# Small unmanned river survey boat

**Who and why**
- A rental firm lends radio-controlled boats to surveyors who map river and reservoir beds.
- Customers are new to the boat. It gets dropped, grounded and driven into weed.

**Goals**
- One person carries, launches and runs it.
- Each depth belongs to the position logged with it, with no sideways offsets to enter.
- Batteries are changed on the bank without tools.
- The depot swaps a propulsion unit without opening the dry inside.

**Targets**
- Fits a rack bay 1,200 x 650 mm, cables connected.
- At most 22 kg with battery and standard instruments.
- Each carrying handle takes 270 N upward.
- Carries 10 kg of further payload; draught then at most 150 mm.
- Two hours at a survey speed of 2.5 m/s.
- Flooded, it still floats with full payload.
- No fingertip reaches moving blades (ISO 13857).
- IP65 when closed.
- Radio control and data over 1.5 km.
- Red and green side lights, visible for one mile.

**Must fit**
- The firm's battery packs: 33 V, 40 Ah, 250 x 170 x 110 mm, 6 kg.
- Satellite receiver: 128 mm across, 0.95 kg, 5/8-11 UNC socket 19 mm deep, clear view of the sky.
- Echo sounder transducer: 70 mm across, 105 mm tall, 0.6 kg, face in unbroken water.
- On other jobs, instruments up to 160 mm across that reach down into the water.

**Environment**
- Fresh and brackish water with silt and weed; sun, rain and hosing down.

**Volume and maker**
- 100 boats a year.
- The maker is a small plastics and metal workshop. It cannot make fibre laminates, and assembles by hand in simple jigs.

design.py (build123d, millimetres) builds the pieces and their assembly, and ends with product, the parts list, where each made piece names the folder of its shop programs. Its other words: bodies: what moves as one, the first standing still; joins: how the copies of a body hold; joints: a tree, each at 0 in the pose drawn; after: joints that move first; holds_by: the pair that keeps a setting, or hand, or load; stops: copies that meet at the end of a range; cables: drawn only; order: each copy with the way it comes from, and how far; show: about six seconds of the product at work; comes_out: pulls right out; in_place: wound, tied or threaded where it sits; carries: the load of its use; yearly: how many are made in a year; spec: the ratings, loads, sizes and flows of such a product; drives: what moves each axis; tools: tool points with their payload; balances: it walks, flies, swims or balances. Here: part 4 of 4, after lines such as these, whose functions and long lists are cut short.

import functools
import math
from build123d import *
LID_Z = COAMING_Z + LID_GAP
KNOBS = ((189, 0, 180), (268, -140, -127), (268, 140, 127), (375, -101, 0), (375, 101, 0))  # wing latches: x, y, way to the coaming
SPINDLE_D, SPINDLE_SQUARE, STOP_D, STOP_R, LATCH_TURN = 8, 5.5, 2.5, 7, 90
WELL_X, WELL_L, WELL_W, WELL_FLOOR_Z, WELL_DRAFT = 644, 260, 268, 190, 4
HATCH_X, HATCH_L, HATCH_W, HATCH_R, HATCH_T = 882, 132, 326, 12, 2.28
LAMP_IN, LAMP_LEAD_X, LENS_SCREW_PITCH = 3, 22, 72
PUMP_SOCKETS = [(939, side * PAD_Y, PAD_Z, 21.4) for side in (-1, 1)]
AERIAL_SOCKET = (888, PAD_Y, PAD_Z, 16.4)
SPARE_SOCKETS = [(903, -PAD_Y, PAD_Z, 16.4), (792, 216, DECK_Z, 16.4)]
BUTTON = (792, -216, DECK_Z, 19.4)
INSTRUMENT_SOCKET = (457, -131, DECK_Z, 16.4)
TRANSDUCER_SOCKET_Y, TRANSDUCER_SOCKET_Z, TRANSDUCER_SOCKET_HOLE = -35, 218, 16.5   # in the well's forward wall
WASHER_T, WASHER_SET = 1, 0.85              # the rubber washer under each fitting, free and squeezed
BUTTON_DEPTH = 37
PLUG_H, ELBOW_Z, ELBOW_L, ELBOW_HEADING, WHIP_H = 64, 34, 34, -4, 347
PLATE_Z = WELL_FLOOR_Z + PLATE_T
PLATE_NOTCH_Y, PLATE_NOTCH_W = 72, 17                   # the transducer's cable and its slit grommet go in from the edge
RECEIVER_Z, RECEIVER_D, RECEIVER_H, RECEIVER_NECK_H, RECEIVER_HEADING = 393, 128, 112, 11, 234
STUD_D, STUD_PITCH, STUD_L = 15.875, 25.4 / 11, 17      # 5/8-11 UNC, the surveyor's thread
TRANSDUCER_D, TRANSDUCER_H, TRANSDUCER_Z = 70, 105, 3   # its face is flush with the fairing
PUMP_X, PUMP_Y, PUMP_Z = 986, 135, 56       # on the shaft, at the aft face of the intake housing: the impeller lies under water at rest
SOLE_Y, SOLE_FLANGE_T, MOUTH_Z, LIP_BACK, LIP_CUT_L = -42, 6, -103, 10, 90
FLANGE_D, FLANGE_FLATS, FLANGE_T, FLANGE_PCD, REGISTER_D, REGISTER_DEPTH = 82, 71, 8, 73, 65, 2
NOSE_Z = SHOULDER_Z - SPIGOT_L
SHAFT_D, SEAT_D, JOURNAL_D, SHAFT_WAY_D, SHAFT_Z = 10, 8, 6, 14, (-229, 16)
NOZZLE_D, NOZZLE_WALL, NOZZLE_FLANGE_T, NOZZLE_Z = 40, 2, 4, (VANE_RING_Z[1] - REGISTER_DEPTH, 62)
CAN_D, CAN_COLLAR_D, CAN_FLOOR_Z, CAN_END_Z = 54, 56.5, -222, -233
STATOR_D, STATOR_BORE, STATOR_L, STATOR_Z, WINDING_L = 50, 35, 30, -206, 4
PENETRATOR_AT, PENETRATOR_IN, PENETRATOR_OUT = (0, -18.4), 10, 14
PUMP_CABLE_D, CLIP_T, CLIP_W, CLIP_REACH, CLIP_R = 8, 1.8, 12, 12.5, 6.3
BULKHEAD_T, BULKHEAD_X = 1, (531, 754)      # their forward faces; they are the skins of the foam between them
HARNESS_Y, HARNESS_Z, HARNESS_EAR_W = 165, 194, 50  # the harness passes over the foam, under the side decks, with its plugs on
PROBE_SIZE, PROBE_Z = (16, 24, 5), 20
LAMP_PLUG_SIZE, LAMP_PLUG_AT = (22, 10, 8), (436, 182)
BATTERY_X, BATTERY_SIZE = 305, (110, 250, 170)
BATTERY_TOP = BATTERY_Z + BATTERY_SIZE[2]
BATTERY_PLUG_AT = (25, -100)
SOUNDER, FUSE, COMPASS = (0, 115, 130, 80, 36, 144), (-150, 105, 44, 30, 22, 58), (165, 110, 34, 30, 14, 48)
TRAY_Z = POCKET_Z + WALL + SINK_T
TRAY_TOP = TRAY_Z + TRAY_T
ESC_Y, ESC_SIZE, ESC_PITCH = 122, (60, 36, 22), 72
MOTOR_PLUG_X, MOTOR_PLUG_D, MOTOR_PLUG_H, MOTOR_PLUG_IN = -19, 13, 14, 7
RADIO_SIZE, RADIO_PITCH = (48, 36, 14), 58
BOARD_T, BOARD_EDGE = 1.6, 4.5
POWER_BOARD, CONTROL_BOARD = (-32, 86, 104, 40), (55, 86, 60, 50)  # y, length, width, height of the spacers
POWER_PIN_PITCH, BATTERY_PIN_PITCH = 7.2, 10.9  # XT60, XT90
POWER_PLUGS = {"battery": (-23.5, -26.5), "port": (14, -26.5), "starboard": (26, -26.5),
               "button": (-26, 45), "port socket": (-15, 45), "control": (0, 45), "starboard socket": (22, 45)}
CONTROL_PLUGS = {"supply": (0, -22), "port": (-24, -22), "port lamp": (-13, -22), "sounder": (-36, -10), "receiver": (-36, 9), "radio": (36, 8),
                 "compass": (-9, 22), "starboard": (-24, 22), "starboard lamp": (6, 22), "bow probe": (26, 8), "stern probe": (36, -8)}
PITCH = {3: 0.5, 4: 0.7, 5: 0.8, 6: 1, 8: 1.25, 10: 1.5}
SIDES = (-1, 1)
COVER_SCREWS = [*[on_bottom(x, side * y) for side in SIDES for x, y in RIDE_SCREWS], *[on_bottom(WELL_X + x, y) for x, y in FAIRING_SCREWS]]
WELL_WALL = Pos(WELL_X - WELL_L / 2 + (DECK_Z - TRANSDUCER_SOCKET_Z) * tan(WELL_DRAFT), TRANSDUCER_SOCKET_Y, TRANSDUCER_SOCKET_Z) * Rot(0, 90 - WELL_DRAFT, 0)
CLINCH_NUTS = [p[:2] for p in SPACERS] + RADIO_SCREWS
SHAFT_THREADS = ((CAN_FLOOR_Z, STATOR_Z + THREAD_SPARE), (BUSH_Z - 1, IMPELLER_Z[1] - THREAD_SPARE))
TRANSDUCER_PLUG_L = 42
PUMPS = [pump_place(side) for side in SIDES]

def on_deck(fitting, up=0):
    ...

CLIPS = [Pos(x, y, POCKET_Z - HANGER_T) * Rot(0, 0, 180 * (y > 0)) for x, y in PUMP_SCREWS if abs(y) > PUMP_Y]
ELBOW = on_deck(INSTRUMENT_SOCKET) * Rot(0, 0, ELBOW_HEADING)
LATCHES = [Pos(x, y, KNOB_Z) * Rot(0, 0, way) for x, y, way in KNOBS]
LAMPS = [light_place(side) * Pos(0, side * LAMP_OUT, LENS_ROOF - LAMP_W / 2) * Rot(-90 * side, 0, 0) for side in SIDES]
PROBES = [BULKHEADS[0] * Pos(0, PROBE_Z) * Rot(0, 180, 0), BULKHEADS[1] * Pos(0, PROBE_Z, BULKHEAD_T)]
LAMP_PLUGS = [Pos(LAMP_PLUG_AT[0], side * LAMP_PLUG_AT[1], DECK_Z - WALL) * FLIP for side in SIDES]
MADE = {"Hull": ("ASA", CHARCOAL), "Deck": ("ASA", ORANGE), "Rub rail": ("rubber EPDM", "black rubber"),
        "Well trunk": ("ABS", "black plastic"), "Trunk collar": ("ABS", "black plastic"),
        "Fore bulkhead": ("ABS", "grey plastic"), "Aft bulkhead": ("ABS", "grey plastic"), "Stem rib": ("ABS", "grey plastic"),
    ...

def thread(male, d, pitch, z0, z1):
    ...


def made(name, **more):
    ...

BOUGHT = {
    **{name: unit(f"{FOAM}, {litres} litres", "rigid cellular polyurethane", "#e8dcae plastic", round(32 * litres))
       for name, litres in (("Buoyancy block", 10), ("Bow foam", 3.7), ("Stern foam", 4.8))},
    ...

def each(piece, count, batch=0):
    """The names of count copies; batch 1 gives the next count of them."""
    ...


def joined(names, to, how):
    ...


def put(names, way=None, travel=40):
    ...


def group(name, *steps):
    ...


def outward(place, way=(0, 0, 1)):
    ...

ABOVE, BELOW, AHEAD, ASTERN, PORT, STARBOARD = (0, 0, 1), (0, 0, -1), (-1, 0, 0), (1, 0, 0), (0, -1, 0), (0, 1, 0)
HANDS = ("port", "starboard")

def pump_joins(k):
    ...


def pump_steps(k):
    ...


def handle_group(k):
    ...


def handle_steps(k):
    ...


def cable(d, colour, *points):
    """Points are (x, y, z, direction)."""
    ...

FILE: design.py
def plug_at(board, plugs, name, pole=0, way=BELOW):
    """Where a lead meets its plug on a board; pole is 1 or -1 for the two pins of a power plug."""
    x, y = plugs[name]
    return HATCH_X + x, board[0] + y + pole * POWER_PIN_PITCH / 2, TRAY_TOP + board[3] + BOARD_T + 2, way


def power(name, pole=0, way=BELOW):
    return plug_at(POWER_BOARD, POWER_PLUGS, name, pole, way)


def battery_pin(pole):
    """The battery's plug lies flat on the power board, and faces forward."""
    x, y, z, _ = power("battery")
    return x, y + pole * BATTERY_PIN_PITCH / 2, z + 3, ASTERN


def control(name):
    return plug_at(CONTROL_BOARD, CONTROL_PLUGS, name)


def through_bulkheads(side, y, z):
    return [(x, side * HARNESS_Y + y, HARNESS_Z + z, ASTERN) for x in (BULKHEAD_X[0] - 22, BULKHEAD_X[1] + 10)]


def pump_cables(side):
    """From the speed controller to the deck socket, from the plug over the transom and along the pocket to the motor can, and on to the winding."""
    x, y, z = on_deck(PUMP_SOCKETS[side > 0]).position
    shaft, entry = side * PUMP_Y, (PUMP_X + CAN_END_Z - PENETRATOR_OUT, PUMP_Z + PENETRATOR_AT[1])
    clip_x, run_y, run_z = (CLIPS[side + 1] * Pos(0, CLIP_REACH, -CLIP_R)).position
    return [cable(7, "black", (HATCH_X + MOTOR_PLUG_X, side * ESC_Y, TRAY_Z + ESC_SIZE[2] + MOTOR_PLUG_H, ABOVE), (x, y, z - 20, ABOVE)),
            cable(PUMP_CABLE_D, "black", (x, y, z + PLUG_H + 3, ABOVE), (x + 46, y, 372, ASTERN), (1070, side * 200, 305, (0.3, -side * 0.1, -1)), (1086, side * 176, 140, BELOW),
                  *[(flange, run_y + 2 * side, run_z + 0.7, AHEAD) for flange in (1040, PUMP_X - FLANGE_T + 2)],
                  (clip_x + CLIP_W / 2, run_y, run_z, AHEAD), (entry[0], run_y, run_z, AHEAD),
                  (entry[0] - 30, (shaft + run_y) / 2, (entry[1] + run_z) / 2, (0, shaft - run_y, entry[1] - run_z)), (entry[0], shaft, entry[1], ASTERN)),
            cable(4, "black", (PUMP_X + CAN_END_Z + PENETRATOR_IN, shaft, entry[1] - 2, ASTERN), (PUMP_X + STATOR_Z - WINDING_L, shaft, entry[1] - 2, ASTERN))]


def controller_cables(side):
    hand, y, aft, z = HANDS[side > 0], side * ESC_Y, HATCH_X + ESC_SIZE[0] / 2, TRAY_Z + 16
    supply = [cable(4, colour, (aft, y + 3 * pole, z, ASTERN), (aft + 30, y + 3 * pole, z + 40, ABOVE),
                    (aft + 14 - 5 * pole * side, (y + power(hand)[1]) / 2 + 8 * pole, z + 86, (-1, -side * (2 + side), 0)), power(hand, pole))
              for pole, colour in ((1, "red"), (-1, "black"))]
    fore = HATCH_X - ESC_SIZE[0] / 2
    return [*supply, cable(2, "white", (fore, y - side * 12, z, AHEAD), (fore - 22, y - side * 12, z + 38, ABOVE),
                           (fore - 12, (y + control(hand)[1]) / 2, z + 76, (0.3, -side, 0)), control(hand))]


def lamp_cables(side):
    """The lamp's short lead, whose plug passes the deck's hole, ends where a hand reaches it from the bow hatch."""
    x, y, z = (LAMPS[side > 0] * Pos(LAMP_LEAD_X, 0, -1.5)).position
    fore, aft = ((*(LAMP_PLUGS[side > 0] * Pos(k * LAMP_PLUG_SIZE[0] / 2, 0, LAMP_PLUG_SIZE[2] / 2)).position, ASTERN) for k in (-1, 1))
    return [cable(2.5, "grey", (x, y, z, BELOW), (x, y, z - 10, BELOW), (x + 50, y, z - 32, ASTERN), fore),
            cable(2.5, "grey", aft, (476, side * 172, 230, (0.3, -side * 0.3, -1)), *through_bulkheads(side, 0, 8),
                  (HATCH_X - 52, CONTROL_BOARD[0] + side * 60, 232, (1, -side, 0)), control(f"{HANDS[side > 0]} lamp"))]


def probe_lead(k):
    return *(PROBES[k] * Pos(0, PROBE_SIZE[1] / 2, PROBE_SIZE[2] / 2)).position, ABOVE


def fitting_cable(fitting, depth, name, z):
    x, y, top = on_deck(fitting).position
    to = power(name)
    across = (to[0] - x, to[1] - y, 0)
    return cable(3, "grey", (x, y, top - depth, BELOW), *[(x + k * across[0], y + k * across[1], z, across) for k in (0.15, 0.85)], to)


BATTERY_LEAD = (BATTERY_X + BATTERY_PLUG_AT[0] + 21, BATTERY_PLUG_AT[1], BATTERY_TOP + 7)
FUSE_FACE, SOUNDER_FACE, COMPASS_FACE = (BULKHEAD_X[0] - box[4] for box in (FUSE, SOUNDER, COMPASS))
ELBOW_MOUTH = (*(ELBOW * Pos(ELBOW_L, 0, ELBOW_Z)).position, outward(ELBOW, AHEAD))
TRANSDUCER_MOUTH, TRANSDUCER_TAIL = ((*(WELL_WALL * Pos(0, 0, WASHER_SET + z)).position, outward(WELL_WALL, BELOW)) for z in (TRANSDUCER_PLUG_L, -16))
RADIO_SIDE = CONTROL_BOARD[0] + RADIO_SIZE[1] / 2

# Rails
#   33 V, 44 A (60 A peak): battery, XT90 plug, 60 A fuse, 10 mm2 leads along the port side, power board. Its transistor main switch
#       is worked by the deck button: it closes slowly, to precharge the controllers, and cuts both drives within a millisecond.
#   12 V, 3 A: converter on the power board, whose choke saturates at 6.5 A; the radio, and behind a resettable fuse each the sounder, the GNSS receiver,
#       the side lights and either spare deck socket.
#   5 V, 3 A: converter on the power board; compass and control board, which makes its own 3.3 V.
# Loads
#   Each pump motor (22 A, 30 A peak): its controller, on a heat sink and set to limit at 30 A and to cut out on a stall; 4 mm2 supply leads;
#       an MT60 plug, and a 3 x 2.5 mm2 cable through its 30 A deck plug. It has no brake and no encoder. The controller reports
#       current, speed and temperature to the control board, and stops when that board's pulses fail.
#   GNSS receiver: the angled deck plug, and its own cable to the control board (12 V, position in, corrections out, time pulse).
#   Transducer: its own screened pair, through its own socket in the well's wall, to the sounder, which has a serial cable to the control board.
#   Compass: I2C cable to the control board. Radio: serial cable to the control board, coaxial cable to the whip.
#   Side lights: a switched 12 V pair each from the control board. Leak probes, in bow and stern: a pair each to the control board.
# Plugs: two leads have the same plug only where they have the same pin-out. Both boards are varnished.
CABLES = [
    cable(6, "red", (BATTERY_LEAD[0], BATTERY_LEAD[1] + 5, BATTERY_LEAD[2], ASTERN), (420, -110, 175, (0.4, -0.1, -1)), (FUSE_FACE, FUSE[0] + 12, FUSE[1], ASTERN)),
    cable(6, "red", (FUSE_FACE, FUSE[0] - 12, FUSE[1], AHEAD), (FUSE_FACE - 30, FUSE[0] - 4, (FUSE[1] + HARNESS_Z) / 2, (0, 0.3, 1)), *through_bulkheads(-1, 4, -2),
          (797, -100, 176, (0.1, 1, -0.3)), battery_pin(1)),
    cable(6, "black", (BATTERY_LEAD[0], BATTERY_LEAD[1] - 5, BATTERY_LEAD[2], ASTERN), (430, -150, 205, (1, -0.4, -1)), *through_bulkheads(-1, -4, -2),
          (806, -109, 176, (0.1, 1, -0.3)), battery_pin(-1)),
    *[lead for side in SIDES for lead in (*pump_cables(side), *controller_cables(side), *lamp_cables(side))],
    fitting_cable(BUTTON, BUTTON_DEPTH, "button", 206), fitting_cable(SPARE_SOCKETS[0], 16, "port socket", 226), fitting_cable(SPARE_SOCKETS[1], 16, "starboard socket", 222),
    cable(3, "grey", power("control", way=ABOVE), (*power("control")[:2], control("supply")[2], ABOVE), (HATCH_X, 23, 191, STARBOARD), control("supply")),
    cable(3, "grey", (HATCH_X + 12, RADIO_SIDE, TRAY_TOP + 8, STARBOARD), (HATCH_X + 12, RADIO_SIDE + 19, TRAY_TOP + 34, ABOVE),
          (HATCH_X + 24, RADIO_SIDE + 4, 192, (1, -1, 0)), control("radio")),
    cable(3, "black", (HATCH_X - 12, RADIO_SIDE, TRAY_TOP + 8, STARBOARD), (HATCH_X - 12, RADIO_SIDE + 19, TRAY_TOP + 34, (0, 0.2, 1)),
          (*on_deck(AERIAL_SOCKET, -16).position, ABOVE)),
    cable(4, "grey", (SOUNDER_FACE, 40, SOUNDER[1], AHEAD), (SOUNDER_FACE - 45, 95, 155, (0, 1, 0.7)), *through_bulkheads(1, -4, -2), (826, 80, 212, (1, -1, 0)), control("sounder")),
    cable(3, "grey", (COMPASS_FACE, *COMPASS[:2], AHEAD), (COMPASS_FACE - 36, 167, 150, ABOVE), *through_bulkheads(1, 4, -2), (834, 105, 216, (1, -1, 0)), control("compass")),
    cable(5, "black", TRANSDUCER_TAIL, (SOUNDER_FACE - 40, TRANSDUCER_SOCKET_Y, 166, BELOW), (SOUNDER_FACE, TRANSDUCER_SOCKET_Y, SOUNDER[1], ASTERN)),
    cable(4, "grey", (*on_deck(INSTRUMENT_SOCKET, -16).position, BELOW), (440, -60, 200, STARBOARD), (450, 100, 198, (0.3, 1, 0)), *through_bulkheads(1, -6, 4),
          (815, 100, 205, (1, -1, 0.3)), control("receiver")),
    cable(2, "white", probe_lead(0), (515, 70, 62, (-0.3, 1, 0.3)), (480, 135, 135, (0, 0.4, 1)), *through_bulkheads(1, 0, -8), (845, 92, 224, (1, -0.5, 0)), control("bow probe")),
    cable(2, "white", probe_lead(1), (790, 20, 170, (0.5, 0.2, 1)), (870, 42, 222, ASTERN), control("stern probe")),
    # The instruments' leads lie slack in the well, so that the mount lifts out.
    cable(5, "black", (WELL_X, 0, TRANSDUCER_Z + TRANSDUCER_H + 24, ABOVE), (WELL_X, PLATE_NOTCH_Y / 2, 166, STARBOARD), (WELL_X, PLATE_NOTCH_Y, PLATE_Z, ABOVE),
          (WELL_X - 28, 45, 228, (-0.6, -1, 0)), (WELL_X - 45, -5, 222, (-0.4, -1, 0)), TRANSDUCER_MOUTH),
    cable(4, "black", (WELL_X - 22, 18, RECEIVER_Z + RECEIVER_NECK_H, BELOW), (WELL_X - 15, -2, 340, (0, -0.2, -1)), (WELL_X + 2, -16, 255, (0.3, 0, -1)), (WELL_X + 34, -16, 208, (1, -0.3, -0.2)),
          (WELL_X + 44, -58, 208, (-0.6, -1, 0.1)), (WELL_X - 75, -130, 284, (-1, -0.3, 0.5)), ELBOW_MOUTH),
    # Lanyards of the two caps
    *[cable(2.5, colour, (x + way * 12, y, z + 9, (way, 0, 0.3)), (x + way * reach, y - reach / 2 * math.copysign(1, y), z + 7, (0, -y, 0)),
            (x, y - math.copysign(13, y), z + 2, (0, y, 0)))
      for (x, y, z, _), colour, way, reach in zip(SPARE_SOCKETS, ("blue", "red"), (-1, -1), (30, 44))]]

UNDER_DECK = ["Bow frame-1", "Stern frame-1", "Port doubler-1", "Starboard doubler-1", "Socket doubler-1", "Well doubler-1", *each("Lamp plug", 2)]
LATCH_NUMBERS = range(1, len(KNOBS) + 1)
FOAMS = ["Buoyancy block-1", "Bow foam-1", "Stern foam-1"]

product = {
    "name": "Unmanned hydrographic survey boat",
    "yearly": 100,
    "pieces": {**{name: made(name) for name in MADE}, "Pole cap": made("Pole cap", threads=[thread(True, STUD_D, STUD_PITCH, 0, STUD_L)]),
               "Pump shaft": made("Pump shaft", threads=[thread(True, SEAT_D, PITCH[SEAT_D], *ends) for ends in SHAFT_THREADS]), **BOUGHT},
    "bodies": {"hull": ["Hull-1"],
               **{f"{hand} rotor": [*[f"{piece}-{k + 1}" for piece in ("Pump shaft", "Seal sleeve", "Impeller", "Rotor hub", "Motor rotor", "Main bearing inner ring", "End bearing inner ring")],
                                    *each("Shaft key", 2, k), *each("Shaft nut", 2, k)] for k, hand in enumerate(HANDS)},
               "bow lid": ["Bow lid-1", "Lid pan-1", *each("Knob plate", 5), *each("Plate rivet", 10), *each("Rivet washer", 10)],
               **{f"knob {n}": [f"Hatch knob-{n}", f"Latch cam-{n}", f"Cam screw-{n}"] for n in LATCH_NUMBERS}},
    # The shafts' nuts, and all screws but those of the stern hatch, have a nylon locking patch; the pumps' screws are set in anti-corrosion paste.
    "joins": [*joined(["Seam paste-1", "Trunk collar-1", "Fore bulkhead-1", "Aft bulkhead-1", "Port bearer-1", "Starboard bearer-1", "Fore rib-1", "Aft rib-1",
                       "Stem rib-1", *FOAMS, *each("Pocket doubler", 4), *each("Heat sink", 2), *each("Cover insert", len(COVER_SCREWS))],
                      "Hull-1", "glue"),      # methacrylate paste; the foam bonds as it rises
              ["Stem rib-1", "Fore rib-1", "glue"], ["Lid pan-1", "Bow lid-1", "glue"],
              *joined(["Deck-1", "Well doubler-1", "Well trunk-1", "Trunk collar-2"], "Trunk paste-1", "glue"),
              *[j for k, name in enumerate(("Fore bulkhead-1", "Aft bulkhead-1"), 1) for j in joined(["Buoyancy block-1", f"Leak probe-{k}"], name, "glue")],
              *[j for k in range(4) for j in joined(each("Pump insert", 2, k), f"Pocket doubler-{k + 1}", "glue")],
              # Lenses and lamp boards are only bedded in sealant, which peels off, and the gaskets are self-adhesive
              ["Port lamp board-1", "Port lens-1", "glue"], ["Starboard lamp board-1", "Starboard lens-1", "glue"],
              *joined(["Rub rail-1", "Seam paste-1", "Port lens-1", "Starboard lens-1", *each("Handle liner", 2), *each("Handle backing", 4), *each("Lens insert", 4),
                       *UNDER_DECK, "Bow gasket-1", "Stern gasket-1"], "Deck-1", "glue"),
              *joined(each("Well insert", 4), "Well doubler-1", "glue"), *joined(each("Hatch insert", 6), "Stern frame-1", "glue"),
              *[j for name in ("Fore rib-1", "Aft rib-1") for j in joined(["Port bearer-1", "Starboard bearer-1"], name, "glue")],
              *joined(each("Trunk collar", 2), "Well trunk-1", "glue"), *joined(each("Bulkhead insert", 6), "Fore bulkhead-1", "glue"),
              *joined(each("Clinch nut", len(CLINCH_NUTS)), "Electronics tray-1", "press"),
              # These knurled inserts are melted in
              *[j for k in (0, 1) for j in joined(each("Handle insert", 4, k), f"Handle bar-{k + 1}", "press")],
              # The straps are drawn tight by cam buckles, and the plugs are pushed in by hand and held by their sprung contacts
              *joined(each("Battery strap", 2), "Battery-1", "tie"), *joined(each("Battery strap", 2), "Battery tray-1", "tie"), ["Battery plug-1", "Battery-1", "press"],
              *[[f"Motor plug-{n}", f"Speed controller-{n}", "press"] for n in (1, 2)],
              ["Battery pad-1", "Battery tray-1", "glue"], *joined(["Pole foot-1", "Pole cap-1"], "Pole-1", "glue"), ["Transducer clamp-1", "Transducer-1", "clamp"],
              *pump_joins(0), *pump_joins(1)],
    "joints": [*[{"name": f"{hand} jet", "type": "hinge", "on": "hull", "moves": f"{hand} rotor", "at": [PUMP_X + NOSE_Z, side * PUMP_Y, PUMP_Z], "axis": list(AHEAD)}
                 for hand, side in zip(HANDS, SIDES)],
               {"name": "bow lid", "type": "slide", "on": "hull", "moves": "bow lid", "at": [BATTERY_X, 0, LID_Z], "axis": list(ABOVE), "range": [0, 60], "comes_out": True,
                "holds_by": "hand", "after": {f"latch {n}": LATCH_TURN for n in LATCH_NUMBERS}},
               *[{"name": f"latch {n}", "type": "hinge", "on": "bow lid", "moves": f"knob {n}", "at": list(latch.position), "axis": list(ABOVE), "range": [0, LATCH_TURN],
                  "holds_by": [f"Latch cam-{n}", "Bow frame-1"]} for n, latch in enumerate(LATCHES, 1)]],
    "stops": [{"joint": f"latch {n}", "at": end, "between": [f"Hatch knob-{n}", f"Knob plate-{n}"]} for n in LATCH_NUMBERS for end in (0, LATCH_TURN)],
    # Direct drive at 0.032 N m an ampere: 22 A rated, 30 A at the controller's limit, 8000 rpm.
    "drives": [{"joint": f"{hand} jet", "by": [f"Motor stator-{k + 1}", f"Motor rotor-{k + 1}"], "rated": 0.7, "peak": 0.95, "speed": 48000} for k, hand in enumerate(HANDS)],
    "tools": [{"on": "Instrument plate-1", "at": [WELL_X, 0, PLATE_Z], "payload_kg": 10}],
    "carries": [{"on": ["Instrument plate-1"], "newtons": 100}],
    "balances": True,       # it floats, 91 deep at the keel
    "cables": CABLES,
    "order": [
        put("Hull-1"), put([*each("Pocket doubler", 4), *each("Heat sink", 2), "Port bearer-1", "Starboard bearer-1"], ABOVE, 200), put(each("Pump insert", 8), ABOVE, 200),
        put(each("Cover insert", len(COVER_SCREWS)), ABOVE, 200),
        put(each("Bearer nut", 2), STARBOARD, 20), put(each("Bearer nut", 2, 1), PORT, 20),
        group("trunk", put("Well trunk-1"), put("Trunk collar-1", BELOW), put("Trunk collar-2", ABOVE)),
        put(["Fore rib-1", "Aft rib-1"], ABOVE, 200), put("Stem rib-1", ABOVE, 200), put("@trunk", ABOVE, 200),
        group("fore bulkhead", put("Fore bulkhead-1"), put(each("Bulkhead insert", 6), ASTERN), put(each("Harness grommet", 2), ASTERN),
              put(["Echo sounder-1", "Fuse holder-1", "Compass-1", "Leak probe-1"], AHEAD), put(each("Bulkhead screw", 6), AHEAD, 60)),
        group("aft bulkhead", put("Aft bulkhead-1"), put([*each("Harness grommet", 2, 1), "Leak probe-2"], ASTERN)),
        put("@fore bulkhead", ABOVE, 220), put("@aft bulkhead", ABOVE, 220), {"put": FOAMS, "in_place": "poured"},      # in bow and stern against waxed shutters
        put("Battery tray-1", ABOVE, 200), put(each("Bearer screw", 4), ABOVE), put("Battery pad-1", ABOVE, 200),
        handle_group(0), handle_group(1),
        group("deck", put("Deck-1"), put(UNDER_DECK, BELOW, 130),
              put([*each("Well insert", 4), *each("Hatch insert", 6), *each("Lens insert", 4)], BELOW, 130),
              *handle_steps(0), *handle_steps(1),
              put([*each("Pump socket seal", 2), *each("Socket seal", 4), "Button seal-1", "Vent seal-1"], ABOVE),
              put([*each("Pump socket", 2), *each("Spare socket", 2), "Aerial socket-1", "Instrument socket-1", "Power button-1", "Pressure vent-1"], ABOVE),
              put([*each("Pump socket nut", 2), *each("Socket nut", 4), "Button nut-1", "Vent nut-1"], BELOW, 120),
              put("Transducer socket seal-1", outward(WELL_WALL)), put("Transducer socket-1", outward(WELL_WALL)), put("Transducer socket nut-1", outward(WELL_WALL, BELOW))),
        put("@deck", ABOVE, 150), {"put": ["Seam paste-1", "Trunk paste-1"], "in_place": "poured"},     # injected while a jig holds the deck
        {"put": ["Rub rail-1"], "in_place": "wound"},     # the rail is laid once round the seam
        *[group(f"{hand} light", put(f"{hand.title()} lens-1"), put(f"{hand.title()} lamp board-1", BELOW)) for hand in HANDS],
        put("@port light", ABOVE), put("@starboard light", ABOVE), put(each("Lens screw", 4), ABOVE),
        group("electronics", put("Electronics tray-1"), put(each("Clinch nut", len(CLINCH_NUTS)), BELOW), put("Radio modem-1", ABOVE),
              put(each("Unit screw", 2, 2), ABOVE), put([*each("Short spacer", 4), *each("Long spacer", 4)], ABOVE),
              put(["Power board-1", "Control board-1"], ABOVE), put(each("Board screw", 8), ABOVE)),
        put("@electronics", ABOVE, 170), put(each("Tray screw", 4), ABOVE, 170),
        put(each("Speed controller", 2), ABOVE, 170), put(each("Unit screw", 4), ABOVE, 170), put(each("Motor plug", 2), ABOVE, 150),
        put(each("Hatch spacer", 6), ABOVE), put("Stern gasket-1", ABOVE), put("Stern hatch-1", ABOVE), put(each("Hatch screw", 6), ABOVE),
        *pump_steps(0), *pump_steps(1), put("Well fairing-1", BELOW),
        *[put(f"Cover screw-{n}", outward(place, BELOW)) for n, place in enumerate(COVER_SCREWS, 1)],
        group("instruments", put("Instrument plate-1"), put("Plate grommet-1", STARBOARD), put("Pole foot-1", ABOVE), put("Pole screw-1", BELOW), put(each("Clamp post", 3), BELOW), put(each("Post screw", 3), ABOVE),
              put("Transducer clamp-1", BELOW), put(each("Ring screw", 3), BELOW), put("Transducer-1", BELOW, 60), put("Clamp screw-1", PORT), put("Clamp nut-1", STARBOARD),
              put("Pole-1", ABOVE), put("Pole cap-1", ABOVE)),
        put("@instruments", ABOVE, 290), put(each("Star knob", 4), ABOVE, 100), put(["GNSS receiver-1", "Receiver panel-1"], ABOVE),
        put("Transducer plug-1", outward(WELL_WALL), 15), put(["Instrument plug-1", "Instrument plug ring-1"], ABOVE),
        put(["Aerial base-1", "Aerial whip-1"], ABOVE), put(each("Socket cap", 2), ABOVE),
        put("Bow gasket-1", ABOVE), put("Battery-1", ABOVE, 230), {"put": each("Battery strap", 2), "in_place": "threaded"}, put("Battery plug-1", ABOVE, 60),
        group("bow lid", put("Bow lid-1"), put("Lid pan-1", BELOW), *[put([f"Knob plate-{n}", f"Hatch knob-{n}"], ABOVE) for n in LATCH_NUMBERS],
              put(each("Rivet washer", 10), BELOW), put(each("Plate rivet", 10), ABOVE),      # their second heads are set afterwards
              put(each("Latch cam", 5), BELOW), put(each("Cam screw", 5), BELOW)),
        put("@bow lid", ABOVE)],
    # The jets have no reversing buckets, and are run backward only to shed weed.
    "show": [{"light": True, "seconds": 0.5},
             {"move": {"port jet": 540, "starboard jet": 540}, "seconds": 1.5, "steady": True},
             {"move": {"port jet": 1080, "starboard jet": 630}, "seconds": 1.25, "steady": True},
             {"move": {"port jet": 1170, "starboard jet": 1170}, "seconds": 1.25, "steady": True},
             {"move": {"port jet": 1800, "starboard jet": 1800}, "seconds": 1.5, "steady": True}],
    # The watts and hours are those at survey speed; at full speed it takes 1,400 W.
    "spec": {"size": [1050, 550, None], "grams": 17000, "volts": 33, "watts": 620, "ip": 65, "run_hours": 2,
             "loads": [*[{"on": bar, "newtons": 270, "way": list(ABOVE)} for bar in each("Handle bar", 2)],
                       *[{"joint": f"{hand} jet", "newton_metres": 0.95} for hand in HANDS]],
             "flows": [{"of": "water", "bar": 0.4, "in": list((pump * Pos(0, SOLE_Y + 6, MOUTH_Z)).position), "out": list((pump * Pos(0, 0, NOZZLE_Z[1] - 3)).position),
                        "bore": 6.5} for pump in PUMPS]},
}
